We keep being asked for a small walking-figure robot by school authorities and science centres. They want one that stands on a table and performs: a bow on one leg with the other stretched out behind, a knee bend on one leg, a wave with both arms. They buy by tender, so we'll be held to what we state, and their own technicians must be able to repair it with a screwdriver. Plan on 3,000 a year. Price matters, but this is a middle-of-the-market product, not a toy.

It should be no taller than 360 mm and weigh no more than 1.6 kg. It has to balance on either leg and hold each pose for several seconds. Each hand should hold a 44 mm table tennis ball that somebody gives it, and carry 50 g. An arm with that load should swing a quarter turn in 0.6 s, or the show looks sleepy. We need an hour's running on a charge, and the battery must be swapped between shows without taking a cover off. It'll live in dry rooms, it'll fall over now and then, and people will pick it up by the head. It must take orders from a 38 kHz infrared remote and load its programs from a PC's RS-232 port.

You know our trade: we make model servos, with small moulding machines and a light press shop. Bending is done by hand on a brake and assembly is at benches with screwdrivers. There's money for simple tools only, nothing large and nothing automatic.

The designer's answer:

**1. What one leg has to do**

The hardest case is standing on one foot. The hips are 58 mm apart, so the weight starts 29 mm from the standing ankle. The sole can reach only 26 mm inward, because two soles side by side then leave a gap of 6 mm. The leg must therefore lean. Its two roll axes are 190 mm apart, and 190 × sin 9° = 30 mm, so 9° of ankle roll brings the weight over the foot. The ankle allows 20° that way.

Each leg gets five axes: hip roll, hip pitch, knee, ankle pitch and ankle roll. A sixth, to turn the leg about its length, would be pleasant for walking. In the same fork it adds 47 mm, and 322 + 47 = 369 mm breaks the height limit. Each arm gets shoulder pitch, shoulder roll, elbow and claw. That makes 18 axes.

**2. One servo for all eighteen joints**

One servo means 54,000 a year from one set of tools, and one spare for the technicians. A stronger hip servo would need a second set.

- Arm, held straight out, with estimated masses: 9.81 × (0.065 × 0.015 + 0.120 × 0.085 + 0.012 × 0.14 + 0.05 × 0.149) = 0.20 N m.
- Knee bend: about 1.36 kg rests above the knee, loads included. With the knee 18 mm from the line of weight, it needs 1.36 × 9.81 × 0.018 = 0.24 N m.
- Hip roll on one leg, trunk level: 0.92 kg of trunk, arms and loads hangs 29 mm inboard, and the 0.31 kg free leg 58 mm. That is 9.81 × (0.92 × 0.029 + 0.31 × 0.058) = 0.44 N m. I estimate 0.28 N m in the bow.

The servo gives 0.73 N m at stall and an estimated 0.25 N m lasting. The hip exceeds the lasting figure, so poses of several seconds stay open until the motor's heating is worked out.

**3. A gear train inside a 20 mm case**

The motor is a 15.5 mm brushed can: 12,400 rpm, 4.6 mN m at stall. A ratio of 249 gives 300°/s, and 1.15 N m before losses. Three stages would need about 6.3 each. With a nine-tooth pinion at module 0.6 the last wheel would be 34 mm across its pitch circle, too big for the case. Four stages (9:50, 10:53, 11:31, 9:27) keep it near 16 mm, and lie on three axes beside the motor's.

The last mesh carries 0.73 / 0.0081 = 90 N. Over 5.5 mm of face, I estimate 64 MPa at the tooth roots. Glass-filled nylon takes about 110 MPa cold but only 70 at 80 °C, so a thermistor on the motor cuts the drive there. The first gear's small pinion has only 0.43 mm between bore and tooth root. It is brass, with the nylon wheel moulded round its foot.

Two ball bearings carry the output, and a potentiometer under it reads the angle.

**4. Forks, so that no leg hangs on a plastic shaft**

A bracket on one horn would hold the robot's 15 N about 24 mm off the servo's middle, a standing tilt of 0.36 N m on the shaft. So a free idler horn turns on the opposite face, and brackets fork over both. All but the moving jaw, which stands on spacers, are 47.2 mm inside, over 47 mm of horns.

The shoulder pitch is the exception. Its two servos stand back to back with their inner screw pads 3 mm apart, which leaves no room for forks. There an acetal spacer with a 28 mm flange leans on the shoulder mount when the arm is pushed.

The limbs' brackets are 5052-H32 aluminium, 1 mm thick, or 1.5 mm in the moving jaw. At stall the web of a hip bracket twists at 3 × 730 / (21 × 1²) = 104 MPa, against shear yield at about 110. Across its middle, a 6.8 mm hole and two 2.3 mm screw holes leave only 9.6 mm. That means 228 MPa if one web takes it all, and 114 if the two screwed webs share it evenly, so the sheet must be thickened unless a fuller sum or a test clears it. Thinner sheet would bend.

At hip and ankle two forks are screwed web to web, crosswise, which puts roll and pitch axes 38 mm apart. In the thigh two servos stand tail to tail. Each is 30 mm from axis to tail, so the axes are 61 mm apart.

**5. Hands that keep a ball without squeezing hard**

The fixed jaw is part of the forearm bracket, and the claw servo moves the other. The jaws touch the ball 167° apart on its outer side. Being less than 180°, this presses the ball back onto the servo's nose. Flat jaws opposite each other would hold it by friction alone.

**6. Battery between the hips, electronics on the back**

The hip servos leave 38 mm between them. AA cells are 50 mm long and do not fit across. Five 2/3 A nickel metal hydride cells do, with foam at each end: 6 V, 1.5 Ah. The retainer hangs on two thumb screws and the plug enters from below, outside the cover. The legs must be spread to draw the pack out.

All servos starting together take 18 × 1.1 = 19.8 A, so the battery plug has two 10 A contacts to a pole. The controller stands on the back frame with a port for each servo. The serial and charging sockets face down, and the switch lever stands 3.9 mm inside the cover's back face, where a fall misses it.

Flat leads run along the limbs under clamps and ties. They cross most joints on the axis, so turning asks no extra length. At the ankle roll and shoulder they hang in loops. An infrared receiver is taped to the crown, and two gyros to the left shoulder.

**7. Making it with simple tools**

- Brackets, frames and soles: blanked in dies, and all but the soles bent on the brake. M2 threads sit in drawn collars where 1 mm of sheet is too thin.
- Neck bracket and battery retainer: laser-cut and bent. They have no drawn features, and 3,000 a year does not call for a die.
- Servo cases, gears, horns: moulded in glass-filled nylon.
- Covers, foot shells, head: moulded in ABS with 1.5 to 2 mm walls, drafted, and parted at the rim or seam.
- Visor and lead clamps: polycarbonate. Grommets: TPE.
- Two small pinions: turned and hobbed brass.
- Bought: motors, potentiometers, bearings, pins, thermistors, battery, connectors, gyros, receiver, screws.

**8. Putting it together**

1. Build and centre the servos.
2. Screw hip servos and shoulder mounts to the back frame. Add the front frame, which already carries the head.
3. Fit the battery and its retainer.
4. Build each leg from the sole up and each arm from the claw inward. Fit the clamps last, so no plug has to pass under one.
5. Hang legs and arms.
6. Fit chest cover, controller and leads, then the back cover, then the battery plug.

A servo comes out once its bracket screws, the clamps and ties over its lead, and its plug under the back cover are undone. For the ankle roll servo the sole and foot shell come off first, and for the four in the trunk the chest cover and front frame.

**9. Check against the brief**

- Height 360 mm: met, 322 mm over the receiver with the arms down.
- Mass 1.6 kg: met by estimate, 1.44 kg. The servos are well over half of it.
- One-leg balance and poses: to be tested. The hip needs up to 0.44 N m, which the 0.73 N m at stall covers but the lasting 0.25 N m does not. The heating sum must show that a pose ends before the 80 °C cut-off, or the hip needs a stronger motor.
- 44 mm ball and 50 g: met. The jaws are drawn round 44 mm, and the shoulder needs 0.20 N m of its lasting 0.25.
- Quarter turn in 0.6 s: 300 × (1 − 0.20/0.73) = 218°/s, so 0.41 s at steady speed. Starting and stopping are to be tested.
- One hour: met by estimate. The servos average 1 A, and the controller and sensors take up to 0.2 A more. An hour takes (1.0 + 0.2) A × 1 h = 1.2 Ah, so the 1.5 Ah pack leaves a fifth in reserve, where 1 Ah would be gone in 50 minutes. To be tested. The charger gives 1 A and stops after 120 minutes at the latest, a third more than the pack holds, to cover losses. A limit of 80 minutes would stop it at 1.33 Ah.
- Battery swap with covers on: met.
- Lifting by the head: the neck bears 67 MPa of about 190. The rest of the path is to be tested.
- Falls: to be tested. There is no clutch, so the gear teeth take the shock, and the gyros are exposed. The tooth load must be worked out before release: the output may need a slipping clutch. The gyros need a guard.
- Remote and RS-232: met, by a 38 kHz receiver and a line driver on the controller.
- Dry rooms: met. Nothing is sealed, so it must stay in them.
- Screwdriver repair: met for brackets, covers and whole servos. The four ties on the limbs are narrow plastic-covered wire, which twists open by hand, because nylon cable ties would have to be cut and renewed. Servo leads are soldered inside.
- 3,000 a year with simple tools: to be tested. Each robot has 28 bent pieces, which makes 84,000 a year on the hand brakes. The minutes per piece must be set against the brakes' hours.
- Price: not costed. Parts and bench time must be added up before any tender.

Three further points are unsettled. The webs of the hip brackets may yield at stall, and must be thickened unless a fuller sum or a test clears them. Hot gear teeth have little margin (64 of 70 MPa): their fatigue must be worked out, and the last gears widened if they fail. With no brakes the robot goes limp when switched off, and falls if standing: the switch must let it sit first, or the buyer be asked whether someone can hold it.

design.py (build123d, millimetres) builds the pieces and their assembly, and ends with product, the parts list, where each made piece names the folder of its shop programs. Its other words: bodies: what moves as one, the first standing still; joins: how the copies of a body hold; joints: a tree, each at 0 in the pose drawn; flexible: thin and springy; couples: gears, screws, belts and cables; cables: drawn only; order: each copy with the way it comes from, and how far; show: about six seconds of the product at work; prop: only held or worked on; yearly: how many are made in a year; spec: the ratings, loads, sizes and flows of such a product; drives: what moves each axis; tools: tool points with their payload; balances: it walks, flies, swims or balances. Part 1 of 3:

FILE: design.py
"""Eighteen-servo biped humanoid with claw grippers, balancing on its right leg."""

import math
from collections import defaultdict
from functools import cache

from build123d import *


CUT = Mode.SUBTRACT
DRAFT = 0.6  # of moulded walls
LEAD_IN = 0.3  # at seats, bores and shaft ends
FORK_LEAD_IN = 0.5  # on horns, spacers and pads, over which a fork slides

# ---------------------------------------------------------------- skeleton
# The trunk's origin lies between the hip roll axes: x to the robot's left, y to its back, z up.
HIP_X = 29
CROSS = 38  # roll axis to pitch axis, at hip and ankle
THIGH = 61
SHANK = 53  # and the upper arm, which shares its bracket
FOREARM = 64
ANKLE_Z = 15
SHOULDER_X, SHOULDER_Z = 25, 62  # middle of the shoulder pitch servo

# Each axis: its limits from the straight, hanging pose, and its angle on the right and on the left.
AXES = {
    "hip roll": ((-15, 90), -11, 14),
    "hip pitch": ((-50, 90), 58, 7),
    "knee": ((-35, 105), 2, 45),
    "ankle pitch": ((-70, 70), 1, 0),
    "ankle roll": ((-35, 20), 9, 0),
    "shoulder pitch": ((-76, 104), 96, -72),
    "shoulder roll": ((13, 183), 104, 78),  # at home the arms hang so far out, where open claws clear the thighs
    "elbow": ((-80, 80), 53, -36),
    "claw": ((-30, 45), 0, 0),
}

# ---------------------------------------------------------------- servo
# z is the output axis, and x points to the motor's end.
NOSE, TAIL, SERVO_W, SERVO_CORNER = 10, 30, 20, 2.6
HORN_FACE = 23.5
CASE_FACE, CASE_WALL = 19, 1.2
TOP_SEAM, LID_SEAM = 1.6, -14
DECK_TOP, DECK_UNDER = 2.4, 1.2
ROOM_R, BAY_R, LID_R = 8.9, 8, 8.6  # round the gears, the potentiometer and the board
RIM_PLAY, LID_RIM = 0.05, 0.9  # a stepped rim at each end of the middle case pilots top and bottom case
CASE_SCREWS = [(x, y * (SERVO_W / 2 - SERVO_CORNER)) for x in (SERVO_CORNER - NOSE, TAIL - SERVO_CORNER) for y in (-1, 1)]
CASE_SCREW_D, CASE_SCREW_L, CASE_SCREW_SINK = 1.7, 25, 1.4
PAD_FROM, PAD_TO, PAD_W = 13.5, 25.6, 19
PAD_NOSE_HOLE, PAD_PAIR_X, PAD_PAIR_Y = 16.5, 23, 6.5
PAD_PAIR = [(PAD_PAIR_X, -PAD_PAIR_Y), (PAD_PAIR_X, PAD_PAIR_Y)]
PAD_HOLES = [(PAD_NOSE_HOLE, 0), *PAD_PAIR]
PILOT, CLEARANCE = 1.6, 2.3  # for the 2 mm screws
LEAD_D, LEAD_W = 1.3, 3.9  # the flat three-wire lead, 3 x 0.14 mm2
LEAD_X, LEAD_NOTCH = 17, 6.4  # the lead may leave on either side
GROMMET_SQUEEZE, LEAD_GRIP = 0.4, 0.2  # the case on the grommet; grommet and clamp on the lead

# Four spur stages, 249 to 1: module, teeth of the pinion, teeth of the wheel
# The plastic teeth are glass-filled: at the stall torque of 0.73 N m their roots bear 64 MPa at most, of 110 cold and 70 at 80 C. The first gear's small pinion is brass, and bears 45 of 300.
STAGES = [(0.3, 9, 50), (0.3, 10, 53), (0.45, 11, 31), (0.6, 9, 27)]
PRESSURE_ANGLE, BACKLASH = 25, 0.06
SHIFT, ADDENDUM, DEDENDUM, ROOT_FILLET = 0.2, 0.95, 1.15, 0.35  # in modules
CENTRES = [module * (pinion_teeth + wheel_teeth) / 2 for module, pinion_teeth, wheel_teeth in STAGES]
MIDDLE_X = CENTRES[3]  # the pin of the first and third gear
MOTOR_X, SECOND_X = MIDDLE_X + CENTRES[0], MIDDLE_X + CENTRES[1]
PINION_Z, PINION_BORE, PINION_LEAD_IN = (2.3, 3.8), 0.985, 0.2  # pressed on the motor's shaft, flush with its end
FIRST_Z = (2.65, 3.55, 6.25)  # underside, top of the wheel, top of the pinion
FIRST_GATE, GATE_WELL = (4.2, 0), (2.2, 0.3)  # its gate's mark is sunk, clear of the deck
SECOND_Z = (3.85, 6.05, 11.8, 15.2)  # underside, top of the wheel, foot and top of the pinion
THIRD_Z = (6.35, 12.15, 15.2)  # underside, foot and top of the wheel
OUTPUT_Z, OUTPUT_NECK = (6.4, 11.9), 5.5  # the neck runs 0.35 clear of the first gear's teeth
HOOD_R, HOOD_HALF, HOOD_Z = 3.5, 112, (4.05, 5, 8.4)  # over the motor's pinion: under and top of its roof, top of the second gear's seat
CUP_D, CUP_WALL = 8.6, 1.1  # the second gear is hollow over that hood
END_PLAY = 0.15
PIN_D, PIN_BORE, PIN_SEAT, PIN_TOP = 1.5, 1.56, 1.52, 17  # both pins stand in the middle case and end in the top case
MIDDLE_PIN_L, SECOND_PIN_L = 16, 12
LOWER_BEARING, LOWER_BEARING_Z = (5, 8, 2.5), -0.1  # MR85ZZ
UPPER_BEARING, UPPER_BEARING_Z = (6, 10, 2.5), 15.5  # MR106
SPLINE_D, SPLINE_ROOT, SPLINE_TEETH, SPLINE_Z = 5.8, 5.3, 24, (18.2, 20.9)
LUG_R, LUG_HALF, STOP_RIB, STOP_AT = 7.2, 12, 2.5, 100  # the lug meets its stops this many degrees from the centre
MOTOR_D, MOTOR_L, MOTOR_BOSS, MOTOR_SHAFT = 15.5, 16, 5, 1
MOTOR_TAGS, TAG_HOLE = [(24, -3.5), (24, 3.5)], 1
MOTOR_HOLE, MOTOR_HOLE_R = 1.6, 5  # a peg in one hole of its face turns the tags to the board's holes
SENSOR, SENSOR_TOP, SENSOR_TURN = (1.5, 3, 4), -7, 210  # the thermistor's head is bonded to the motor's can, in a slot of its cradle
SENSOR_LEGS, SENSOR_WIRE, SENSOR_HOLE = [(SENSOR[0] / 2, y) for y in (-1, 1)], 0.5, 0.7
SENSOR_PLACE = Pos(MOTOR_X, 0) * Rot(0, 0, SENSOR_TURN) * Pos(MOTOR_D / 2, 0)
POT_BODY, POT_H, POT_Z, POT_BUSH, POT_SHAFT, POT_FLAT = 10, 4.5, -2.4, 7, 3, 1
POT_SCREW_AT, POT_PLAY = (7, 3.5), 0.1  # a screw beside it clamps its body
POT_RIB, POT_CRUSH = 0.6, 0.04  # three ribs in the output gear take up the play on its shaft
POT_LEGS = [(-4, y) for y in (-2.54, 0, 2.54)]
CARD_Z, CARD_T, CARD_R = -15.9, 0.8, 8.3  # the servo's board
CARD_LEAD_PADS = [(9.5, y) for y in (-2, 0, 2)]
CARD_HOLE = 0.9
HORN_D, HORN_T, HORN_HUB, HORN_CIRCLE = 20, 3, 8.2, 14
HORN_BOSS, HORN_GRIP = 4, 4.1  # under each hole, for two diameters of thread
HORN_HOLES = [(sx * HORN_CIRCLE / math.sqrt(8), sy * HORN_CIRCLE / math.sqrt(8)) for sx in (-1, 1) for sy in (-1, 1)]
HORN_SEAT, HORN_WELL = 22, 7  # the centre screw lies flush in a well
IDLER_BOSS, IDLER_PLAY = 5.2, 0.25  # its end play each way takes up the width of the fork
WASHER_SCREWS = {"Horn screw": (2.6, 8, 6.4, 1.4), "Idler screw": (2.6, 5, 6.4, 1.4), "Potentiometer screw": (2, 5, 5.6, 1.2)}  # thread, length, head, its height
CENTRE_PILOT, CENTRE_CLEARANCE = 2.05, 2.8
SPACER_T = 3  # on the horns of shoulders and claws
THRUST_D, THRUST_PLAY = 28, 0.2  # a shoulder's spacer has a flange, which leans on the mount when the arm is pushed
LOW_SCREW = (2, 5, 4, 0.8)  # thread, length, head, its height: the shoulder's bracket turns 1.2 above these

# ---------------------------------------------------------------- brackets
SHEET, BEND_R = 1, 1
BEND_OUT = BEND_R + SHEET
FORK_PLAY = 0.2  # a fork slips over its servo; one that is bent tight rides up the lead-ins and springs open
FORK = 2 * HORN_FACE + FORK_PLAY
FORK_OUT, FLANGE = FORK / 2 + SHEET, HORN_FACE + SHEET  # outside of a fork, and of a single plate on a servo
TAP, COLLAR_H = 2, 0.8  # M2 threads in sheet lie in drawn collars
END_R = 10.5
HUB_HOLE, WEB_HOLE = 8.5, 6.8  # both pass a horn's screw; in a web, two thicknesses of metal stay beside its collars
CROSS_SCREWS = [(0, s * HORN_CIRCLE / 2) for s in (-1, 1)] + [(s * HORN_CIRCLE / 2, 0) for s in (-1, 1)]  # through the webs at hip and ankle
PEG_D, PEG_H, PEGS = 2.2, 0.5, HORN_HOLES[::3]  # half-sheared from the pitch bracket, into two holes of the roll bracket
ROLL_REACH = 22  # axis to the back of the web
PITCH_REACH = CROSS - ROLL_REACH
NOSE_X, NOSE_Y, NOSE_END = 13.2, 3, 20  # the pointed end that lets the next bracket swing past
WEB_FROM, WEB_SHORT = 16, 11.5  # a web begins this far from its own servo's axis, and ends this far from the next
RING_R, RING_HOLE = 13, 21  # the forearm round the claw's horn
JAW_BOSS_R, JAW_T = 12.5, 1.5
BALL_D, BALL_AT = 44, (32, -4.5)  # from the claw's axis; the webs close past its middle, and seat it on the servo's nose
FIXED_GRIP, FIXED_WEB = 66, (-12, 4)  # the way in which each jaw's web lies from the ball's middle, and its ends from where it touches the ball
MOVING_GRIP, MOVING_WEB = 259, (-17, 6)
CLAW_FREE = 6  # opened so far, it lets the ball pass
CLAMP_W, CLAMP_H, CLAMP_SEAT = 4.6, 4.4, 3
TIE_W, TIE_T, TIE_TWIST = 2.5, 1, (2.6, 1.5, 6)  # the twisted end: thickness, length of a half turn, half turns
TIE_X = (28.5, 13.3, 37)  # on the shanks; the two on the right upper arm
LEAD_BEND, LEAD_LEVEL = 4, 27  # leads pass the screw heads this far from the limb's middle plane

# ---------------------------------------------------------------- feet
# x points outward, y along the foot, and z = 0 is the floor.
SOLE_IN, SOLE_OUT, SOLE_L, SOLE_CORNER, SOLE_T = 26, 36, 100, 12, 1.5
FOOT_MID = (SOLE_OUT - SOLE_IN) / 2
FOOT_BRACKET_X = (13.2, 29)
FOOT_SCREWS = [(x, y) for x in (17, 25.2) for y in (-15, 15)]
SOLE_SINK, FOOT_SCREW_HEAD = (2.2, 4.1), 3.8  # hole and countersink
SHELL_H, SHELL_TOE, SHELL_WALL = 15, 9, 1.6
SHELL_FACET, SHELL_FACET_LEAN = 6, 40  # each corner leans in from this height
SHELL_WINDOW = (-18, 31, 55)  # from x, to x, length
GUARD_X, GUARD_TOP = 12, 24  # the wall round the ankle roll servo
SHELL_BOSSES = [(FOOT_MID + x, y) for x in (-17, 17) for y in (-39, 39)]

# ---------------------------------------------------------------- trunk
FRAME_TOP, LUG_TOP = 75, 74.9  # the back frame's lugs lie under the draft of the cover
MOUNT_X = SHOULDER_X + HORN_FACE
MOUNT_Z, MOUNT_FLANGE = (33, 73), 11
MOUNT_SCREWS = [(s * 43, z) for s in (-1, 1) for z in (38, 50)]
HIP_SCREWS = [(s * HIP_X + y, x) for s in (-1, 1) for x, y in PAD_HOLES]
SHELF_W, SHELF_BACK = 88, 16  # the front frame's top flange, which carries the head
THUMB_Z = 11.5  # the battery's thumb screws
BATTERY_CELL, BATTERY_W, BATTERY_CELLS = 17.2, 29.5, [(0, 0), (-13, -11), (-13, 11), (13, -11), (13, 11)]  # five 2/3 A cells
BATTERY_PAD = (30, 20, 5)  # foam on each end, which the hip servos squeeze
FRAME_PAD, FRAME_PAD_Z = (20, 8, 3), THUMB_Z + 11  # foam on each frame, against the upper cells
RETAINER_W, RETAINER_FLOOR = 18, THUMB_Z - 11 - BATTERY_CELL / 2
CHEST_SCREWS = [(-29, -17), (29, -17)]
BACK_SCREWS = [(-31, 30), (31, 30)]
EAR_SCREWS = [(14.5, 15.5)]  # the back cover's lower fixing, across from the battery's plug
COVER_WALL, COVER_HALF, COVER_SEAM, NECK_HALF = 2, 47, 17, 16
NECK_CORNER = 5  # the chamfers at the front of the neck's opening
CHEST_Y, CHEST_BOTTOM, CHEST_BROW = -33, 27, 60
BACK_Y, BACK_BOTTOM, BACK_BROW = 57, 19, 66  # 8.4 of room over the plugs, of which the leads take 7.3
COVER_BLEND, FIELD_SINK = 1.2, 0.4  # the covers' edges, and the sunk field in the middle of each
BACK_FIELD = [(22, 41, 3), (22, 58, 3), (NECK_HALF, BACK_BROW - 1, 3), (NECK_HALF, BACK_BROW + 4)]
FINGER_X, FINGER_TOP, FINGER_DEPTH = (4, 19), 46, 10  # the notch over the switch
COVER_WELL = (4.4, 0.8)

# The controller, seen from behind
BOARD_W, BOARD_H, BOARD_T, BOARD_Z = 54, 50, 1.6, 48
STANDOFF_H, STANDOFF_AF, STANDOFF_THREAD = 4, 4, 3
BOARD_HOLES = [(u, v) for u in (-23.5, 23.5) for v in (-19.5, 20.5)]  # the lower studs lie over the hip servos, well beside the battery
PITCH = 2.54  # the 0.1 inch grid of servo plugs
PORT_BLOCKS = {"left arm": (-21, 8.2), "right arm": (21, 8.2), "left leg": (-21, -8.2), "right leg": (21, -8.2)}
INPUT_BLOCK, INPUT_PORTS = (0, 19.5), 10  # seven analogue inputs and a digital one, the receiver and the visor's light
HEADER_BAR, HEADER_PIN, HEADER_HOLE, PLUG_L = 2.54, 0.64, 1, 14
SWITCH_PINS, SWITCH_HOLE = [(x, 0) for x in (-4.7, 0, 4.7)], 1.6
SWITCH_BODY, SWITCH_TRAVEL, SWITCH_LEVER = (12.7, 6.9, 8), 4, (4, 3, 15)  # the lever stands free in the cover's notch, and a fall misses it
SOCKET_BODY, SOCKET_OVERHANG = (9.6, 12.8, 10), 4  # Molex Mini-Fit, 2 x 2 at right angles, two contacts to a pole; its mouth is flush with the cover
SOCKET_PITCH, SOCKET_PIN, SOCKET_HOLE = 4.2, 1.07, 1.8
SOCKET_CONTACTS = [(s * SOCKET_PITCH / 2, y, z) for y, z in ((13.9, 3.1), (19.4, 3.1 + SOCKET_PITCH)) for s in (-1, 1)]  # across, from the mouth to its tail, height
SOCKET_PINS = [(x, y) for x, y, _ in SOCKET_CONTACTS]
SOCKET_PEG, SOCKET_PEG_Y = 3, 6.6
PLUG_TOWER, PLUG_TOWER_L, PLUG_GRIP = 3.6, 9.6, 10
CHARGER_BODY, CHARGER_AXIS, CHARGER_BORE, CHARGER_PIN = (6.4, 11.5, 6.5), 3.6, (3.9, 8.5), 1.3  # for a DC plug 3.5 x 1.35
CHARGER_PINS, CHARGER_HOLE = [(0, 10.8), (0, 5.8), (3.05, 8.3)], 1.8  # from its mouth: centre, sleeve, break contact
JACK_BODY, JACK_NOSE, JACK_BORE = (6.1, 12.1, 5), (5, 2), (3.6, 13.6)  # for the serial cable's 3.5 mm stereo plug
JACK_PINS, JACK_HOLE = [(2.3, 3.2), (2.3, 10.2), (-2.3, 11.3)], 1.5  # sleeve, ring, tip
BOARD_PARTS = {  # place and turn, pins, their holes
    "switch": (Pos(-12, -17.5) * Rot(0, 0, 90), SWITCH_PINS, SWITCH_HOLE),
    "serial": (Pos(-5, -BOARD_H / 2), JACK_PINS, JACK_HOLE),
    "charger": (Pos(4.4, -BOARD_H / 2), CHARGER_PINS, CHARGER_HOLE),
    "battery": (Pos(13.5, -BOARD_H / 2 - SOCKET_OVERHANG), SOCKET_PINS, SOCKET_HOLE),
}

# The head, about its own middle: y, half width, half height, height of the middle.
HEAD_Z, HEAD_WALL = 94.5, 1.5
FACE_ROWS = [(0, 15.5, 16.5, 0), (-5.5, 15, 16, -0.1), (-11, 13.2, 14.2, -1), (-16.5, 9.8, 11, -2.6), (-22, 4.4, 5.4, -5)]
SKULL_ROWS = [(0, 15.5, 16.5, 0), (5, 15, 16, 0), (10, 13.6, 14.4, 0), (15, 10.6, 11.2, 0), (20, 5, 5.4, 0)]
CREST_W, CREST_TOP, CREST_L = 9, 17.6, 9
VISOR_Z, VISOR_BACK, VISOR_T = (-3, 9), -4, 1.3
EAR_D, EAR_H, EAR_Z = 7.6, 2.2, 1
HEAD_SCREWS = [(-6.5, -5), (6.5, -5)]
HEAD_PILOT, HEAD_PILOT_IN = 4, 0.8  # the face's two spigots pass through light board and neck bracket, so far into the back half
LIGHT_SLOT = (8.6, 3.4)  # passes the light's plug
NECK_W, NECK_T, NECK_SCREWS = 14, 1.5, [(-4, -15), (4, -15)]
HEAD_SEAT = NECK_T + HEAD_PILOT_IN + HEAD_WALL  # of the screws' heads
LIGHT_BOARD, LIGHT_PADS = (23, 17, 1), [(-1.1, 4.5), (1.1, 4.5)]
RECEIVER = (7, 7.5, 4.5)
GYRO = (34, 22, 13)
FACE_LABEL, EDGE_LABEL, LABEL_T = (31, 19), (20, 10.5), 0.2


# ---------------------------------------------------------------- sketches and features
def polar(r, degrees):
    return r * math.cos(math.radians(degrees)), r * math.sin(math.radians(degrees))


def outline(*corners):
    """A flat face through corners (x, y) or (x, y, radius)."""
    points, edges, ends = [Vector(*c[:2]) for c in corners], [], []
    for k, corner in enumerate(corners):
        p, radius = points[k], corner[2] if len(corner) > 2 else 0
        a, b = (points[k - 1] - p).normalized(), (points[(k + 1) % len(points)] - p).normalized()
        half = math.radians(a.get_angle(b)) / 2
        ends.append((p + a * radius / math.tan(half), p + b * radius / math.tan(half)))
        if radius:
            edges.append(Edge.make_three_point_arc(ends[k][0], p + (a + b).normalized() * radius * (1 / math.sin(half) - 1), ends[k][1]))
    edges += [Edge.make_line(a[1], b[0]) for a, b in zip(ends, ends[1:] + ends[:1]) if (a[1] - b[0]).length > 1e-6]
    return Face(Wire(edges))


def mirrored(*corners):
    """Corners of the half at +x, and then their images."""
    return [*corners, *((-c[0], *c[1:]) for c in reversed(corners))]


def rect(x0, x1, y0, y1, radius=0):
    return outline((x0, y0, radius), (x1, y0, radius), (x1, y1, radius), (x0, y1, radius))


def circles(d, centres=((0, 0),)):
    with BuildSketch() as sketch:
        with Locations(*centres):
            Circle(d / 2)
    return sketch.sketch


def sector(r0, r1, a0, a1):
    inner, outer = ([polar(r, a) for a in (a0, (a0 + a1) / 2, a1)] for r in (r0, r1))
    with BuildSketch() as sketch:
        with BuildLine():
            ThreePointArc(inner)
            ThreePointArc(outer)
            Line(inner[0], outer[0])
            Line(inner[2], outer[2])
        make_face()
    return sketch.sketch


def prisms(sketch, z0, z1, draft=0, on=Plane.XY):
    """A sketch drawn out from height z0 to z1 over a plane; with draft it narrows on the way."""
    way, solids = Vector(0, 0, abs(z1 - z0)), []
    for face in sketch.faces():
        solid = Solid.extrude_taper(face if face.normal_at().Z > 0 else -face, way, draft) if draft else Solid.extrude(face, way)
        solids.append(on.location * Pos(0, 0, z0) * (solid if solid.center().Z * (z1 - z0) > 0 else solid.mirror(Plane.XY)))
    return solids


def rise(sketch, z0, z1, draft=0, mode=Mode.ADD, on=Plane.XY):
    add(prisms(sketch, z0, z1, draft, on), mode=mode)


def holes(d, centres, z0, z1, draft=0, on=Plane.XY):
    rise(circles(d, centres), z0, z1, draft, CUT, on)


def turned(*profile, mode=Mode.ADD):
    """Revolves corners (r, z) about the z axis."""
    revolve(Plane.XZ * outline(*profile), Axis.Z, mode=mode)


def mouth(d, z, inward, x=0, size=LEAD_IN):
    """The lead-in of a bore that opens at height z and runs up (1) or down (-1) from there."""
    with Locations((x, 0, z + inward * size / 2)):
        Cone(d / 2 + size * (inward > 0), d / 2 + size * (inward < 0), size, mode=CUT)


def shaft_end(d, z, inward, size=LEAD_IN):
    """The lead-in of a shaft on the z axis that ends at height z."""
    turned((d / 2 - size, z), (d / 2 + 0.1, z), (d / 2 + 0.1, z + inward * (size + 0.1)), mode=CUT)


def facets(planes, inset=0):
    """The solid behind planes (a point, the outward normal), each moved in by inset."""
    solid = Solid.make_box(400, 400, 400, Plane((-200, -200, -200)))
    for point, normal in planes:
        solid = solid.split(Plane(point, z_dir=normal).offset(-inset), Keep.BOTTOM)
    return solid


def through(a, b, c, inside):
    """The plane through three points that faces away from a point inside."""
    normal = (Vector(b) - Vector(a)).cross(Vector(c) - Vector(a)).normalized()
    return a, normal if normal.dot(Vector(a) - Vector(inside)) > 0 else -normal


def both_sides(*planes):
    return [((s * p[0], p[1], p[2]), (s * Vector(n).X, Vector(n).Y, Vector(n).Z)) for p, n in planes for s in (-1, 1)]


CENTRE = [(0, 0)]
FRONT = Plane.XZ  # sketches in x and z; heights over it run toward -y


# ---------------------------------------------------------------- servo pieces
def case_outline():
    return rect(-NOSE, TAIL, -SERVO_W / 2, SERVO_W / 2, SERVO_CORNER)


def room_outline(r):
    return rect(-r, TAIL - NOSE + r, -r, r, r)


def screw_pad(side):
    """The raised pad that takes a bracket's screws, level with the horn on that side."""
    face, top = side * CASE_FACE, side * HORN_FACE
    pad, rim = prisms(rect(PAD_FROM, PAD_TO, -PAD_W / 2, PAD_W / 2, 1.2), face, top, DRAFT)[0], CASE_WALL + 0.2
    add(pad.chamfer(FORK_LEAD_IN, None, pad.edges().group_by(Axis.Z)[-(side > 0)]))
    for s in (-1, 1):
        rise(rect(PAD_FROM + rim, PAD_PAIR_X - 2.2, s * 2.3, s * (PAD_W / 2 - rim), 0.8), top, face, 1, CUT)
    rise(rect(PAD_PAIR_X - 1.2, PAD_TO - rim, -4.3, 4.3, 0.8), top, face, 1, CUT)
    holes(PILOT, PAD_HOLES, top, side * (CASE_FACE - 0.2))


@cache
def make_servo_top_case():
    ceiling, (_, seat_d, seat_h) = CASE_FACE - CASE_WALL, UPPER_BEARING
    pins, stop = [(MIDDLE_X, 0), (SECOND_X, 0)], 180 - STOP_AT - LUG_HALF
    with BuildPart() as case:
        rise(case_outline(), TOP_SEAM, CASE_FACE, DRAFT)
        fillet(case.edges().group_by(Axis.Z)[-1], 0.3)
        rise(room_outline(ROOM_R), TOP_SEAM, ceiling, DRAFT, CUT)
        screw_pad(1)
        rise(circles(seat_d + 2 * CASE_WALL + 0.1), ceiling, UPPER_BEARING_Z + 0.1, 1)
        rise(circles(3.8, pins), ceiling, THIRD_Z[2] + END_PLAY, 1)
        for s in (-1, 1):  # the stops are ribs on the side walls
            rib = rect(seat_d / 2 + LEAD_IN + 0.05, ROOM_R + 2, 0, -s * STOP_RIB)
            rise(Rot(0, 0, s * stop) * rib & room_outline(ROOM_R + 0.4), ceiling, OUTPUT_Z[1] + 0.4, DRAFT)
        holes(seat_d, CENTRE, UPPER_BEARING_Z, UPPER_BEARING_Z + seat_h)
        holes(HORN_HUB + 0.6, CENTRE, ceiling, CASE_FACE)
        holes(PIN_SEAT, pins, THIRD_Z[2], PIN_TOP + 0.3)
        mouth(seat_d, UPPER_BEARING_Z + 0.1, 1)
        for x, _ in pins:
            mouth(PIN_SEAT, THIRD_Z[2] + END_PLAY, 1, x)
        holes(0.78 * CASE_SCREW_D, CASE_SCREWS, TOP_SEAM, TOP_SEAM + 6.6)
    return case.part


def pinion_room():
    """The hole for the motor's boss, which runs on up to the roof of the hood."""
    hole = circles(MOTOR_BOSS + 0.04, [(MOTOR_X, 0)])
    return prisms(hole, DECK_UNDER, DECK_TOP) + prisms(hole, DECK_TOP, HOOD_Z[0], 3)


@cache
def make_hood():
    """Open toward the first gear, which is lowered past its roof."""
    (under, roof, top), (module, _, teeth) = HOOD_Z, STAGES[0]
    with BuildPart() as hood:
        rise(Pos(MOTOR_X, 0) * sector(2, HOOD_R, -HOOD_HALF, HOOD_HALF), DECK_TOP, roof)
        rise(circles(MOTOR_BOSS - 0.2, [(MOTOR_X, 0)]), under, roof)
        rise(circles(4, [(SECOND_X, 0)]), roof, top, 1)
        holes(module * (teeth + 2 * (ADDENDUM - SHIFT)) + 0.15, [(MIDDLE_X, 0)], under, top)
    return hood.part


@cache
def make_servo_middle_case():
    motor, rim = [(MOTOR_X, 0)], LID_SEAM - LID_RIM
    cradle = MOTOR_D + 0.1 + 2 * (DECK_UNDER - rim) * math.tan(math.radians(DRAFT))
    clamp, pocket = POT_Z - POT_H + POT_PLAY, POT_BODY / 2 + POT_PLAY + 0.05
    with BuildPart() as bay:
        rise(rect(-BAY_R, MOTOR_X + 1, -BAY_R, BAY_R, BAY_R), rim, DECK_UNDER, DRAFT)
        rise(circles(MOTOR_D + 3.3, motor), DECK_UNDER, LID_SEAM, DRAFT, CUT)
        rise(rect(MOTOR_X - 6, TAIL, -SERVO_W / 2, SERVO_W / 2), DECK_UNDER, LID_SEAM, DRAFT, CUT)
    with BuildPart() as case:
        rise(case_outline(), LID_SEAM, TOP_SEAM, DRAFT)
        rise(room_outline(ROOM_R - RIM_PLAY), TOP_SEAM, DECK_TOP)
        chamfer(case.edges().group_by(Axis.Z)[-1], LEAD_IN)
        rise(room_outline(ROOM_R - RIM_PLAY), LID_SEAM, rim + LEAD_IN, 1)
        rise(room_outline(ROOM_R - RIM_PLAY - 0.02), rim + LEAD_IN, rim, 30)
        rise(room_outline(BAY_R + 0.03), rim, LID_SEAM, 1, CUT)
        rise(rect(LEAD_X - LEAD_NOTCH / 2 - 0.2, LEAD_X + LEAD_NOTCH / 2 + 0.2, -SERVO_W, SERVO_W), rim, LID_SEAM, mode=CUT)  # for the grommets
        add(bay.part, mode=CUT)
        holes(cradle, motor, rim, DECK_UNDER, DRAFT)
        rise(SENSOR_PLACE * rect(-1, SENSOR[0] + 1, -SENSOR[1] / 2 - 0.25, SENSOR[1] / 2 + 0.25), LID_SEAM, SENSOR_TOP, 1, CUT)
        rise(circles(MOTOR_HOLE - 0.1, [(MOTOR_X + MOTOR_HOLE_R, 0)]), DECK_UNDER, DECK_UNDER - 0.9, 5)
        rise(circles(LOWER_BEARING[1] + 2.5), DECK_UNDER, POT_Z, 1)
        rise(circles(3.4, [(MIDDLE_X - 0.6, 0)]), DECK_UNDER, PIN_TOP - MIDDLE_PIN_L - 1.2, 1)
        add(make_hood())
        rise(circles(3.4, [(MIDDLE_X, 0)]), DECK_TOP, FIRST_Z[0] - 0.1)  # the first gear runs on this
        rise(circles(4.4, [POT_SCREW_AT]), DECK_UNDER, clamp, DRAFT)
        rise(outline((POT_SCREW_AT[0], 2.3), (11.5, 1.6), (12.4, 4.7), (POT_SCREW_AT[0], 4.7)), DECK_UNDER, clamp + 0.5, DRAFT)  # ties that boss to the motor's cradle
        rise(rect(-pocket, pocket, -pocket, pocket), clamp, POT_Z, DRAFT, CUT)
        holes(PILOT, [POT_SCREW_AT], clamp, clamp + 6)
        holes(LOWER_BEARING[1], CENTRE, DECK_TOP, LOWER_BEARING_Z)
        holes(POT_BUSH + POT_PLAY, CENTRE, POT_Z, LOWER_BEARING_Z)
        add(pinion_room(), mode=CUT)
        for x, top, length in ((MIDDLE_X, FIRST_Z[0] - 0.1, MIDDLE_PIN_L), (SECOND_X, HOOD_Z[2], SECOND_PIN_L)):
            holes(PIN_SEAT, [(x, 0)], top, PIN_TOP - length)
            mouth(PIN_SEAT, top, -1, x)
        mouth(LOWER_BEARING[1], DECK_TOP, -1)
        mouth(POT_BUSH + POT_PLAY, POT_Z, 1)
        holes(CASE_SCREW_D + 0.5, CASE_SCREWS, LID_SEAM, TOP_SEAM, DRAFT)
    return case.part


def lead_notches():
    return prisms(rect(LEAD_X - LEAD_NOTCH / 2, LEAD_X + LEAD_NOTCH / 2, -SERVO_W, SERVO_W), LID_SEAM, CASE_WALL - CASE_FACE, 3)


@cache
def make_servo_bottom_case():
    floor = CASE_WALL - CASE_FACE
    with BuildPart() as case:
        rise(case_outline(), LID_SEAM, -CASE_FACE, DRAFT)
        fillet(case.edges().group_by(Axis.Z)[0], 0.3)
        rise(room_outline(LID_R), LID_SEAM, floor, DRAFT, CUT)
        rise(room_outline(ROOM_R), LID_SEAM, LID_SEAM - LID_RIM - 0.1, mode=CUT)
        rise(circles(1.6, [(1 - CARD_R, 0), (TAIL - NOSE + CARD_R - 1.5, 0)]), floor, CARD_Z)  # the board lies on these
        screw_pad(-1)
        rise(circles(IDLER_BOSS), -CASE_FACE, -HORN_SEAT - IDLER_PLAY)
        shaft_end(IDLER_BOSS, -HORN_SEAT - IDLER_PLAY, 1)
        rise(circles(IDLER_BOSS), floor, floor + 1)
        holes(CENTRE_PILOT, CENTRE, -HORN_FACE, floor + 1)
        holes(CASE_SCREW_D + 0.2, CASE_SCREWS, LID_SEAM, -CASE_FACE)
        holes(3.4, CASE_SCREWS, -CASE_FACE, CASE_SCREW_SINK - CASE_FACE)
        add(lead_notches(), mode=CUT)
    return case.part


def grommet_groove():
    floor, half = CASE_WALL - CASE_FACE, LEAD_W / 2
    return prisms(outline(*mirrored((half, floor), (half, floor + LEAD_D - LEAD_GRIP, 0.5))), 3 - LID_R, -SERVO_W, on=FRONT)


@cache
def make_grommet(blind):
    """In the notch on +y, about its middle. Its toes lie under the board, and a blind one shuts the spare notch."""
    floor, half = CASE_WALL - CASE_FACE, LEAD_NOTCH / 2
    with BuildPart() as grommet:
        rise(rect(-half, half, LID_R - 0.1, SERVO_W / 2), floor, LID_SEAM + GROMMET_SQUEEZE)
        rise(rect(-half - 1, half + 1, LID_R - 2, LID_R - 0.05, 0.5), floor, CARD_Z - 0.1)
        if not blind:
            add(grommet_groove(), mode=CUT)
    return grommet.part


def involute_gear(module, teeth, shift):
    """The first tooth lies on +x."""
    pitch, pressure = module * teeth / 2, math.radians(PRESSURE_ANGLE)
    base, tip, root = pitch * math.cos(pressure), pitch + module * (ADDENDUM + shift), pitch - module * (DEDENDUM - shift)
    thick = module * (math.pi / 2 + 2 * shift * math.tan(pressure)) - BACKLASH / 2

    def half(r):
        angle = math.acos(base / max(r, base))
        return math.degrees(thick / 2 / pitch + math.tan(pressure) - pressure - math.tan(angle) + angle)

    foot, corners, edges = max(base, root + ROOT_FILLET * module), [], []
    for k in range(teeth):
        for side in (-1, 1):
            flank = [polar(r, k * 360 / teeth + side * half(r)) for r in (foot, (foot + tip) / 2, tip)]
            below = polar(root, k * 360 / teeth + side * (half(foot) + math.degrees(0.8 * ROOT_FILLET * module / root)))
            edges += [Edge.make_three_point_arc(*flank), Edge.make_tangent_arc(flank[0], -Vector(flank[0]), below)]
            corners += [below, flank[2]][::-side]
    edges += [Edge.make_line(corners[k - 1], corners[k]) for k in range(0, len(corners), 2)]
    return Face(Wire(edges))


def pinion(stage):
    return involute_gear(STAGES[stage][0], STAGES[stage][1], SHIFT)


def wheel(stage):
    return involute_gear(STAGES[stage][0], STAGES[stage][2], -SHIFT)


def spline(play=0):
    return outline(*(polar((SPLINE_ROOT if k % 2 else SPLINE_D) / 2 + play, k * 180 / SPLINE_TEETH) for k in range(2 * SPLINE_TEETH)))


def flatted(d, flat):
    with BuildSketch() as sketch:
        Circle(d / 2)
        add(rect(flat, d, -d, d), mode=CUT)
    return sketch.sketch


@cache
def make_motor_pinion():
    with BuildPart() as gear:
        rise(pinion(0), *PINION_Z)
        holes(PINION_BORE, CENTRE, *PINION_Z)
        mouth(PINION_BORE, PINION_Z[0], 1, size=PINION_LEAD_IN)
    return gear.part


@cache
def make_first_pinion():
    with BuildPart() as gear:
        rise(pinion(1), FIRST_Z[0], FIRST_Z[2])
        holes(PIN_BORE, CENTRE, FIRST_Z[0], FIRST_Z[2])
        mouth(PIN_BORE, FIRST_Z[0], 1, size=PINION_LEAD_IN)
    return gear.part


@cache
def make_first_gear():
    """Moulded round the foot of its brass pinion, whose teeth key it."""
    with BuildPart() as gear:
        rise(wheel(0), FIRST_Z[0], FIRST_Z[1])
        rise(pinion(1), FIRST_Z[0], FIRST_Z[1], mode=CUT)
        holes(GATE_WELL[0], [FIRST_GATE], FIRST_Z[0], FIRST_Z[0] + GATE_WELL[1], 30)
    return gear.part


@cache
def make_second_gear():
    seat = HOOD_Z[2] + 0.1
    with BuildPart() as gear:
        rise(wheel(1), SECOND_Z[0], SECOND_Z[1])
        rise(circles(CUP_D + 2 * CUP_WALL), SECOND_Z[1], seat + CUP_WALL + 0.3, 1)
        rise(circles(6.2), seat + CUP_WALL + 0.3, SECOND_Z[2], 1)
        rise(pinion(2), SECOND_Z[2], SECOND_Z[3])
        holes(CUP_D, CENTRE, SECOND_Z[0], seat, 1)
        holes(PIN_BORE, CENTRE, seat, SECOND_Z[3])
        mouth(PIN_BORE, seat, 1)
    return gear.part


@cache
def make_third_gear():
    with BuildPart() as gear:
        rise(pinion(3), THIRD_Z[0], THIRD_Z[1])
        rise(wheel(2), THIRD_Z[1], THIRD_Z[2])
        holes(PIN_BORE, CENTRE, THIRD_Z[0], THIRD_Z[2])
        mouth(PIN_BORE, THIRD_Z[0], 1)
    return gear.part


@cache
def make_output_gear():
    stand_off = POT_RIB / 2 - POT_CRUSH
    ribs = [(-POT_SHAFT / 2 - stand_off, 0), *((POT_FLAT + stand_off, y) for y in (-0.7, 0.7))]
    with BuildPart() as gear:
        rise(circles(LOWER_BEARING[0]), DECK_TOP + END_PLAY, LOWER_BEARING_Z)
        rise(wheel(3), *OUTPUT_Z)
        holes(HORN_HUB + 2.8, CENTRE, OUTPUT_Z[0], OUTPUT_Z[0] + 3, DRAFT)
        rise(circles(OUTPUT_NECK + 0.05), OUTPUT_Z[0] + 3, DECK_TOP + END_PLAY, DRAFT)
        rise(circles(UPPER_BEARING[0] + 0.5), OUTPUT_Z[1], UPPER_BEARING_Z - END_PLAY, DRAFT)
        rise(sector(2, LUG_R, 180 - LUG_HALF, 180 + LUG_HALF), OUTPUT_Z[1], OUTPUT_Z[1] + 2.8)
        rise(circles(UPPER_BEARING[0]), UPPER_BEARING_Z - END_PLAY, SPLINE_Z[0])
        rise(spline(), *SPLINE_Z)
        shaft_end(SPLINE_D + 0.1, SPLINE_Z[1], -1)
        shaft_end(LOWER_BEARING[0], LOWER_BEARING_Z, 1)
        holes(CENTRE_PILOT, CENTRE, SPLINE_Z[1], OUTPUT_Z[1] + 0.5, DRAFT / 2)
        rise(flatted(POT_SHAFT + 2 * POT_PLAY, POT_FLAT + POT_PLAY), LOWER_BEARING_Z, OUTPUT_Z[0] + 1, DRAFT / 2, CUT)
        rise(circles(POT_RIB, ribs), OUTPUT_Z[0] + 1, DECK_TOP + END_PLAY)
    return gear.part


def horn_disc():
    rise(circles(HORN_D), HORN_FACE - FORK_LEAD_IN, HORN_FACE - HORN_T, 1)
    rise(circles(HORN_D), HORN_FACE - FORK_LEAD_IN, HORN_FACE, 45)
    rise(circles(HORN_BOSS, HORN_HOLES), HORN_FACE - HORN_T, HORN_FACE - HORN_GRIP, 1)
    holes(HORN_WELL, CENTRE, HORN_FACE, HORN_SEAT)
    holes(PILOT, HORN_HOLES, HORN_FACE, HORN_FACE - HORN_GRIP)


@cache
def make_horn():
    with BuildPart() as horn:
        rise(circles(HORN_HUB), HORN_FACE - HORN_T, SPLINE_Z[0] + 0.1)
        horn_disc()
        rise(spline(0.02), *SPLINE_Z, mode=CUT)
        mouth(SPLINE_ROOT + 0.1, SPLINE_Z[0] + 0.1, 1)
        holes(CENTRE_CLEARANCE, CENTRE, SPLINE_Z[1], HORN_SEAT)
    return horn.part


@cache
def make_idler_horn():
    with BuildPart() as horn:
        rise(circles(HORN_HUB), HORN_FACE - HORN_T, CASE_FACE + IDLER_PLAY)
        horn_disc()
        holes(IDLER_BOSS + 0.2, CENTRE, CASE_FACE, HORN_SEAT)
        mouth(IDLER_BOSS + 0.2, CASE_FACE + IDLER_PLAY, 1)
    return horn.part


@cache
def make_horn_spacer():
    with BuildPart() as spacer:
        turned((0, 0), (HORN_D / 2, 0), (HORN_D / 2 - 0.05, SPACER_T - FORK_LEAD_IN), (HORN_D / 2 - FORK_LEAD_IN, SPACER_T), (0, SPACER_T))
        holes(HORN_WELL + 1, CENTRE, 0, SPACER_T)
        holes(CLEARANCE, HORN_HOLES, 0, SPACER_T)
    return spacer.part


@cache
def make_shoulder_spacer():
    """Its hub passes the shoulder mount, and its flange is the thrust face outside it."""
    face = SHEET + THRUST_PLAY
    with BuildPart() as spacer:
        rise(circles(THRUST_D), SPACER_T, face, 1)
        rise(circles(HORN_D), face, 0, 1)
        shaft_end(THRUST_D, face, 1)
        shaft_end(HORN_D, 0, 1)
        holes(HORN_WELL + 1, CENTRE, 0, SPACER_T)
        holes(CLEARANCE, HORN_HOLES, 0, SPACER_T)
    return spacer.part


def sensor_pins():
    return [tuple((SENSOR_PLACE * Pos(*leg)).position)[:2] for leg in SENSOR_LEGS]


@cache
def make_servo_board():
    with BuildPart() as board:
        rise(room_outline(CARD_R), 0, CARD_T)
        holes(CARD_HOLE, POT_LEGS + CARD_LEAD_PADS, 0, CARD_T)
        holes(SENSOR_HOLE, sensor_pins(), 0, CARD_T)
        holes(TAG_HOLE, MOTOR_TAGS, 0, CARD_T)
    return board.part


@cache
def make_motor_can():
    """About the motor's own axis, at its height in the servo."""
    r, back = MOTOR_D / 2, DECK_UNDER - MOTOR_L
    with BuildPart() as can:
        turned((0, back), (r, back), (r, DECK_UNDER, 0.6), (MOTOR_BOSS / 2, DECK_UNDER), (MOTOR_BOSS / 2, DECK_UNDER + 0.9), (0, DECK_UNDER + 0.9))
        holes(MOTOR_SHAFT + 0.04, CENTRE, DECK_UNDER + 1, back)  # an anvil backs the shaft while the pinion is pressed on
        holes(MOTOR_HOLE, [(MOTOR_HOLE_R, 0)], DECK_UNDER, DECK_UNDER - 1.5)
        rise(circles(0.7, [(x - MOTOR_X, y) for x, y in MOTOR_TAGS]), back, CARD_Z - 0.7)
    return can.part


@cache
def make_motor_shaft():
    with BuildPart() as shaft:
        rise(circles(MOTOR_SHAFT), DECK_UNDER - MOTOR_L, PINION_Z[1])
        shaft_end(MOTOR_SHAFT, PINION_Z[1], -1, PINION_LEAD_IN / 2)
    return shaft.part


@cache
def make_thermistor():
    """At its height in the servo; the face at x = 0 lies on the motor."""
    thick, wide, long = SENSOR
    with BuildPart() as sensor:
        rise(rect(0, thick, -wide / 2, wide / 2, 0.3), SENSOR_TOP, SENSOR_TOP - long)
        rise(circles(SENSOR_WIRE, SENSOR_LEGS), SENSOR_TOP - long, CARD_Z - 0.7)
    return sensor.part


@cache
def make_potentiometer():
    with BuildPart() as pot:
        rise(rect(-POT_BODY / 2, POT_BODY / 2, -POT_BODY / 2, POT_BODY / 2, 1), POT_Z, POT_Z - POT_H)
        rise(circles(POT_BUSH), POT_Z, LOWER_BEARING_Z - 0.6)
        holes(POT_SHAFT + 0.04, CENTRE, LOWER_BEARING_Z, POT_Z - POT_H + 1)
        rise(circles(0.7, POT_LEGS), POT_Z - POT_H, CARD_Z - 0.7)
    return pot.part


@cache
def make_potentiometer_shaft():
    with BuildPart() as shaft:
        rise(circles(POT_SHAFT), POT_Z - POT_H + 1.05, LOWER_BEARING_Z - 0.2)
        rise(flatted(POT_SHAFT, POT_FLAT), LOWER_BEARING_Z - 0.2, OUTPUT_Z[0] - 1.7)
    return shaft.part


@cache
def make_bearing_ring(sizes, outer):
    bore, outside, width = sizes
    race = bore + 0.4 * (outside - bore)
    with BuildPart() as ring:
        rise(circles(outside if outer else race), 0, width)
        holes(race + 0.04 if outer else bore, CENTRE, 0, width)
    return ring.part


@cache
def make_gear_pin(length):
    with BuildPart() as pin:
        rise(circles(PIN_D), -length, 0)
        chamfer(pin.edges().filter_by(GeomType.CIRCLE), 0.15)
    return pin.part


# ---------------------------------------------------------------- brackets
def channel(flange, a, b, fork=FORK, t=SHEET):
    """Two flanges, fork apart, and the web that is bent from their edge a to b; the flange lies to the left of that edge."""
    a, b = Vector(*a), Vector(*b)
    along = (b - a).normalized()
    across = Plane(a, x_dir=(along.Y, -along.X, 0), z_dir=-along)
    inner, outer, r = fork / 2, fork / 2 + t, t * BEND_R / SHEET
    web = outline((0, -outer), (r + t, -outer, r + t), (r + t, outer, r + t), (0, outer), (0, inner), (r, inner, r), (r, -inner, r), (0, -inner))
    rise(web, 0, -(b - a).length, on=across)
    for side in (-1, 1):
        rise(flange, side * inner, side * outer)


def collars(centres, outside, inside, on=Plane.XY):
    """Tapped holes through a sheet, each with its collar drawn out of the inside face."""
    tip = inside + math.copysign(COLLAR_H, inside - outside)
    rise(circles(TAP + abs(inside - outside), centres), inside, tip, on=on)
    holes(TAP, centres, outside, tip, on=on)


def horn_pattern(x=0, on=Plane.XY, span=(-2 * FLANGE, 2 * FLANGE), hub=HUB_HOLE):
    holes(hub, [(x, 0)], *span, on=on)
    holes(CLEARANCE, [(x + u, v) for u, v in HORN_HOLES], *span, on=on)


def pad_pattern(far=None):
    """Holes for a servo at the origin, and for one that faces it from x = far."""
    holes(CLEARANCE, PAD_HOLES + ([(far - x, y) for x, y in PAD_HOLES] if far else []), -FORK_OUT, FORK_OUT)


def horn_fork(reach):
    """The U-bracket on a servo's two horns, with its web at x = reach."""
    edge = reach - BEND_OUT
    channel(outline((edge, -END_R), (edge, END_R), (-END_R, END_R, END_R), (-END_R, -END_R, END_R)), (edge, -END_R), (edge, END_R))
    horn_pattern()


@cache
def make_roll_bracket():
    """Its web is screwed to a shoulder's horn, or takes a pitch bracket."""
    with BuildPart() as bracket:
        horn_fork(ROLL_REACH)
        horn_pattern(on=Plane.YZ, span=(ROLL_REACH - SHEET, ROLL_REACH), hub=WEB_HOLE)
        collars(CROSS_SCREWS, ROLL_REACH, ROLL_REACH - SHEET, Plane.YZ)
    return bracket.part


@cache
def make_pitch_bracket():
    inside = PITCH_REACH - SHEET
    with BuildPart() as bracket:
        horn_fork(PITCH_REACH)
        holes(WEB_HOLE, CENTRE, inside, PITCH_REACH, on=Plane.YZ)
        holes(CLEARANCE, CROSS_SCREWS, inside, PITCH_REACH, on=Plane.YZ)
        rise(circles(PEG_D, PEGS), PITCH_REACH, PITCH_REACH + PEG_H, on=Plane.YZ)
        holes(PEG_D, PEGS, inside, inside + PEG_H, on=Plane.YZ)
    return bracket.part


NOSE_CORNERS = [(WEB_FROM, END_R), (NOSE_X, NOSE_Y, 2), (NOSE_X, -NOSE_Y, 2), (NOSE_END, -END_R, 3)]


@cache
def make_limb_bracket():
    """Shank and upper arm: fast to one servo's pads, it forks over the next one's horns."""
    end = SHANK + END_R
    with BuildPart() as bracket:
        channel(outline(*NOSE_CORNERS, (end, -END_R, END_R), (end, END_R, END_R)), (SHANK - WEB_SHORT, END_R), (WEB_FROM, END_R))
        pad_pattern()
        horn_pattern(SHANK)
    return bracket.part


@cache
def make_thigh_bracket():
    with BuildPart() as bracket:
        channel(outline(*NOSE_CORNERS, *((THIGH - c[0], *c[1:]) for c in reversed(NOSE_CORNERS))), (THIGH - WEB_FROM, END_R), (WEB_FROM, END_R))
        pad_pattern(THIGH)
    return bracket.part


def jaw_web(grip, ends, axis_x, r=BEND_R):
    """The edge from which a jaw's web is bent, so that the web lies on the ball."""
    touch = Vector(axis_x + BALL_AT[0], BALL_AT[1]) + Vector(*polar(BALL_D / 2 - r, grip))
    along = Vector(*polar(1, grip % 180 - 90))
    return [tuple(touch + along * end)[:2] for end in ends]


@cache
def make_forearm_bracket():
    """Holds the elbow and claw servos, and ends in the fixed jaw."""
    heel, toe = jaw_web(FIXED_GRIP, FIXED_WEB, FOREARM)
    inner = [(-16, -END_R, 20), (-7, -RING_R, 15), (RING_R, -RING_R, RING_R), (RING_R, 2.5, 6), (22, 9, 14), (35, 8, 12), (44, 2, 1.5), (47, 7.5, 5)]
    outer = [(20, 20.5, 20), (0, RING_R + 0.5, 30), (-20, END_R, 40)]
    shifted = lambda corners: [(FOREARM + x, y, r) for x, y, r in corners]
    with BuildPart() as bracket:
        channel(outline((NOSE_END, END_R, 3), *NOSE_CORNERS[1:], *shifted(inner), toe, heel, *shifted(outer)), toe, heel)
        pad_pattern(FOREARM)
        holes(RING_HOLE, [(FOREARM, 0)], -FORK_OUT, FORK_OUT)
    return bracket.part


@cache
def make_moving_jaw():
    heel, toe = jaw_web(MOVING_GRIP, MOVING_WEB, 0, JAW_T)
    with BuildSketch() as flange:
        Circle(JAW_BOSS_R)
        add(outline(polar(JAW_BOSS_R, 238), heel, toe, (42, -25.5, 14), (49, -19.5, 1.5), (44, -17, 3), (33, -19.5, 14), (20, -14, 14), polar(JAW_BOSS_R, 0), (0, 0)))
    with BuildPart() as jaw:
        channel(flange.sketch, heel, toe, FORK + 2 * SPACER_T, JAW_T)
        horn_pattern(hub=HORN_WELL)
    return jaw.part


@cache
def make_foot_bracket():
    """In the ankle roll servo's frame, the sole toward -y."""
    (x0, x1), edge = FOOT_BRACKET_X, SOLE_T + BEND_OUT - ANKLE_Z
    with BuildPart() as bracket:
        channel(outline((x0, edge), (x1, edge), (x1, END_R, 3), (NOSE_END, END_R, 3), (NOSE_X, NOSE_Y, 2)), (x0, edge), (x1, edge))
        pad_pattern()
        collars(FOOT_SCREWS, ANKLE_Z - SOLE_T, ANKLE_Z - SOLE_T - SHEET, FRONT)
    return bracket.part


def clamp_arch():
    """Two lanes under a rounded roof: it presses on one lead at -y, and on two at +y."""
    half, r = LEAD_W + 0.3, LEAD_BEND - LEAD_D / 2
    with BuildPart() as arch:
        rise(outline(*mirrored((half, 0), (half - 0.1, 1.8), (half - 1, CLAMP_H - 1.2))), -CLAMP_W, CLAMP_W, on=Plane.YZ)
        for side, leads in ((-1, 1), (1, 2)):
            holes(2 * r, [(0, leads * LEAD_D - LEAD_GRIP + r)], 0, -side * half, on=FRONT)
    return arch.part

@cache
def make_lead_clamp():
    """A bridge over the leads, on the pair of pad screws."""
    half, bridge, feet = PAD_PAIR_Y + 3, PAD_PAIR_Y - 1.2, [(0, -PAD_PAIR_Y), (0, PAD_PAIR_Y)]
    with BuildPart() as clamp:
        rise(rect(-CLAMP_W / 2, CLAMP_W / 2, -half, half, 1.5), 0, CLAMP_SEAT, 1)
        rise(rect(-CLAMP_W / 2 + 0.1, CLAMP_W / 2 - 0.1, -bridge, bridge), CLAMP_SEAT, CLAMP_H, 1)
        holes(4.1, feet, CLAMP_SEAT, CLAMP_H)
        add(clamp_arch(), mode=CUT)
        holes(CLEARANCE, feet, 0, CLAMP_SEAT)
    return clamp.part


@cache
def make_wire_tie():
    """Twisted closed round a limb bracket and its leads, about the servo's x axis; the twisted end lies along the web."""
    back, web, under = -END_R, END_R + BEND_OUT, -LEAD_LEVEL - 1.5 * LEAD_D
    loop = lambda t: outline((back - t, FORK_OUT + t, t), (back - t, -FORK_OUT - t, t), (-5 - t / 2, under - t, 1 + t), (5 + t / 2, under - t, 1 + t), (web + t, -FORK_OUT - t, 1 + t), (web + t, FORK_OUT + t, BEND_OUT + t))
    thick, half_turn, count = TIE_TWIST
    length, y = half_turn * count, web + TIE_T + thick / 2 - 0.2
    strands = outline((0, 0), *((thick / 2 - 0.4 * (k % 2 == 0), k * half_turn / 2) for k in range(2 * count + 1)), (0, length))
    with BuildPart() as tie:
        rise(loop(TIE_T), -TIE_W / 2, TIE_W / 2, on=Plane.YZ)
        rise(loop(0), -TIE_W / 2, TIE_W / 2, mode=CUT, on=Plane.YZ)
        revolve(Pos(0, y, FORK_OUT - BEND_OUT - length) * (Plane.XZ * strands), Axis((0, y, 0), (0, 0, 1)))
    return tie.part


# ---------------------------------------------------------------- feet
def sole_corners(inset=0):
    x, y, cut = (SOLE_IN + SOLE_OUT) / 2 - inset, SOLE_L / 2 - inset, SOLE_CORNER
    return [(FOOT_MID + u, v) for u, v in mirrored((x - cut, -y), (x, cut - y), (x, y - cut), (x - cut, y))]


@cache
def make_sole():
    with BuildPart() as sole:
        rise(outline(*((x, y, 4) for x, y in sole_corners())), 0, SOLE_T)
        with Locations(Rot(180, 0, 0)), Locations(*SHELL_BOSSES, *FOOT_SCREWS):
            CounterSinkHole(SOLE_SINK[0] / 2, SOLE_SINK[1] / 2, SOLE_T, 90)
    return sole.part


def shell_planes():
    corners, inside = sole_corners(0.3), (FOOT_MID, 0, 5)
    planes = [((0, 0, SHELL_H), (0, 0, 1))]
    for a, b in zip(corners, corners[1:] + corners[:1]):
        _, n = through((*a, 0), (*b, 0), (*a, 1), inside)
        planes.append(((*a, SOLE_T), (n.X, n.Y, 0.06)))
        if abs(n.X * n.Y) > 0.1:
            planes.append(((*a, SHELL_FACET), (n.X, n.Y, math.tan(math.radians(SHELL_FACET_LEAN)))))
    for s in (-1, 1):
        planes.append(through((0, s * SOLE_L / 2, SHELL_TOE), (1, s * SOLE_L / 2, SHELL_TOE), (0, s * (SHELL_WINDOW[2] / 2 + 3), SHELL_H), inside))
    return planes


def shell_window():
    x0, x1, length = SHELL_WINDOW
    return prisms(rect(x0, x1, -length / 2, length / 2, 3), GUARD_TOP, SHELL_H - SHELL_WALL, DRAFT)


@cache
def make_foot_shell():
    rim = ((0, 0, SOLE_T), (0, 0, -1))
    with BuildPart() as shell:
        add(facets(shell_planes() + [rim]))
        fillet(shell.edges().filter_by(lambda e: e.center().Z > SOLE_T + 1), 2)
        add(facets(shell_planes(), SHELL_WALL), mode=CUT)
        add([boss & facets(shell_planes(), SHELL_WALL / 2) for boss in prisms(circles(4.8, SHELL_BOSSES), SHELL_H, SOLE_T, 1)])
        holes(PILOT + 0.05, SHELL_BOSSES, SOLE_T, SOLE_T + 9, DRAFT)
        rise(rect(GUARD_X, SHELL_WINDOW[1] + SHELL_WALL, -SHELL_WINDOW[2] / 2 - SHELL_WALL, SHELL_WINDOW[2] / 2 + SHELL_WALL, 3), SHELL_H, GUARD_TOP, 1)
        add(shell_window(), mode=CUT)
    return shell.part


# ---------------------------------------------------------------- trunk
def frame_plate(side, height):
    """The upright sheet of the front (-1) or back (1) frame, up to its bends."""
    y, top = (-side * HORN_FACE, -side * FLANGE), height - BEND_OUT
    edge = mirrored((9, 4, 3), (18, 12.8, 3), (HIP_X + 6, 12.8, 3), (HIP_X + 10.5, 20, 3), (HIP_X + 10.5, 28, 3), (MOUNT_X - BEND_R, MOUNT_Z[0], 3), (MOUNT_X - BEND_R, top, 1))
    rise(outline(*edge), *y, on=FRONT)
    holes(CLEARANCE, HIP_SCREWS + MOUNT_SCREWS, *y, on=FRONT)
    holes(4.2, [(0, THUMB_Z)], *y, on=FRONT)
    return y


def top_flange(x0, x1, y_out, y_end, top):
    """A flange bent toward +y from the top of a frame whose outer face is y_out."""
    under, foot, y_in = top - SHEET, top - BEND_OUT, y_out + SHEET
    rise(outline((y_out, foot), (y_in, foot), (y_in, under, BEND_R), (y_end, under), (y_end, top), (y_out, top, BEND_OUT)), x0, x1, on=Plane.YZ)


@cache
def make_front_frame():
    with BuildPart() as frame:
        y = frame_plate(-1, FRAME_TOP)
        top_flange(-SHELF_W / 2, SHELF_W / 2, -FLANGE, SHELF_BACK, FRAME_TOP)
        collars(CHEST_SCREWS, FRAME_TOP, FRAME_TOP - SHEET)
        holes(CLEARANCE, NECK_SCREWS, FRAME_TOP, FRAME_TOP - SHEET)
        rise(rect(-22, 22, 38, 64, 4), *y, mode=CUT, on=FRONT)
    return frame.part


@cache
def make_back_frame():
    with BuildPart() as frame:
        y = frame_plate(1, LUG_TOP)
        for x, screw_y in BACK_SCREWS:
            top_flange(x - 5, x + 5, HORN_FACE, screw_y + 4, LUG_TOP)
        collars(BACK_SCREWS, LUG_TOP, LUG_TOP - SHEET)
        collars(EAR_SCREWS + [(u, BOARD_Z + v) for u, v in BOARD_HOLES], -FLANGE, -HORN_FACE, FRONT)
        rise(rect(-35, 35, 34, 62, 4), *y, mode=CUT, on=FRONT)  # for the leads of the shoulders
    return frame.part


@cache
def make_shoulder_mount():
    """About the shoulder axis: x outward with the web's inner face at 0, y down, z fore and aft."""
    low, high, notch = SHOULDER_Z - MOUNT_Z[0], SHOULDER_Z - MOUNT_Z[1], HORN_D / 2 + 1
    with BuildPart() as mount:
        channel(outline((-BEND_R, high), (-BEND_R, low), (-MOUNT_FLANGE, low, 3), (-MOUNT_FLANGE, high, 3)), (-BEND_R, high), (-BEND_R, low), 2 * (HORN_FACE - SHEET))
        rise(outline((high - 1, -notch), (notch, -notch, notch), (notch, notch, notch), (high - 1, notch)), 0, SHEET, mode=CUT, on=Plane.YZ)
        holes(CLEARANCE, PAD_HOLES, 0, SHEET, on=Plane.YZ)
        for side in (-1, 1):
            collars([(x - MOUNT_X, SHOULDER_Z - z) for x, z in MOUNT_SCREWS if x > 0], side * HORN_FACE, side * (HORN_FACE - SHEET))
    return mount.part


@cache
def make_battery_retainer():
    """About the thumb screws' axis, with its web at +x."""
    edge, half = THUMB_Z - RETAINER_FLOOR - BEND_R, RETAINER_W / 2
    with BuildPart() as retainer:
        channel(outline((edge, -half), (edge, half), (3, half, 6), (-6, 5, 4), (-6, -5, 4), (3, -half, 6)), (edge, -half), (edge, half), 2 * FLANGE + FORK_PLAY)
        holes(3.5, CENTRE, -2 * FLANGE, 2 * FLANGE)
    return retainer.part


@cache
def make_battery():
    with BuildSketch() as section:
        add(circles(BATTERY_CELL, BATTERY_CELLS))
        add(rect(-16, 16, -16, 16))  # the shrink sleeve
    with BuildPart() as pack:
        rise(section.sketch, -BATTERY_W / 2, BATTERY_W / 2, on=Plane.YZ)
    return pack.part


COVER_TOP = FRAME_TOP + COVER_WALL
SLOPE = math.tan(math.radians(DRAFT))
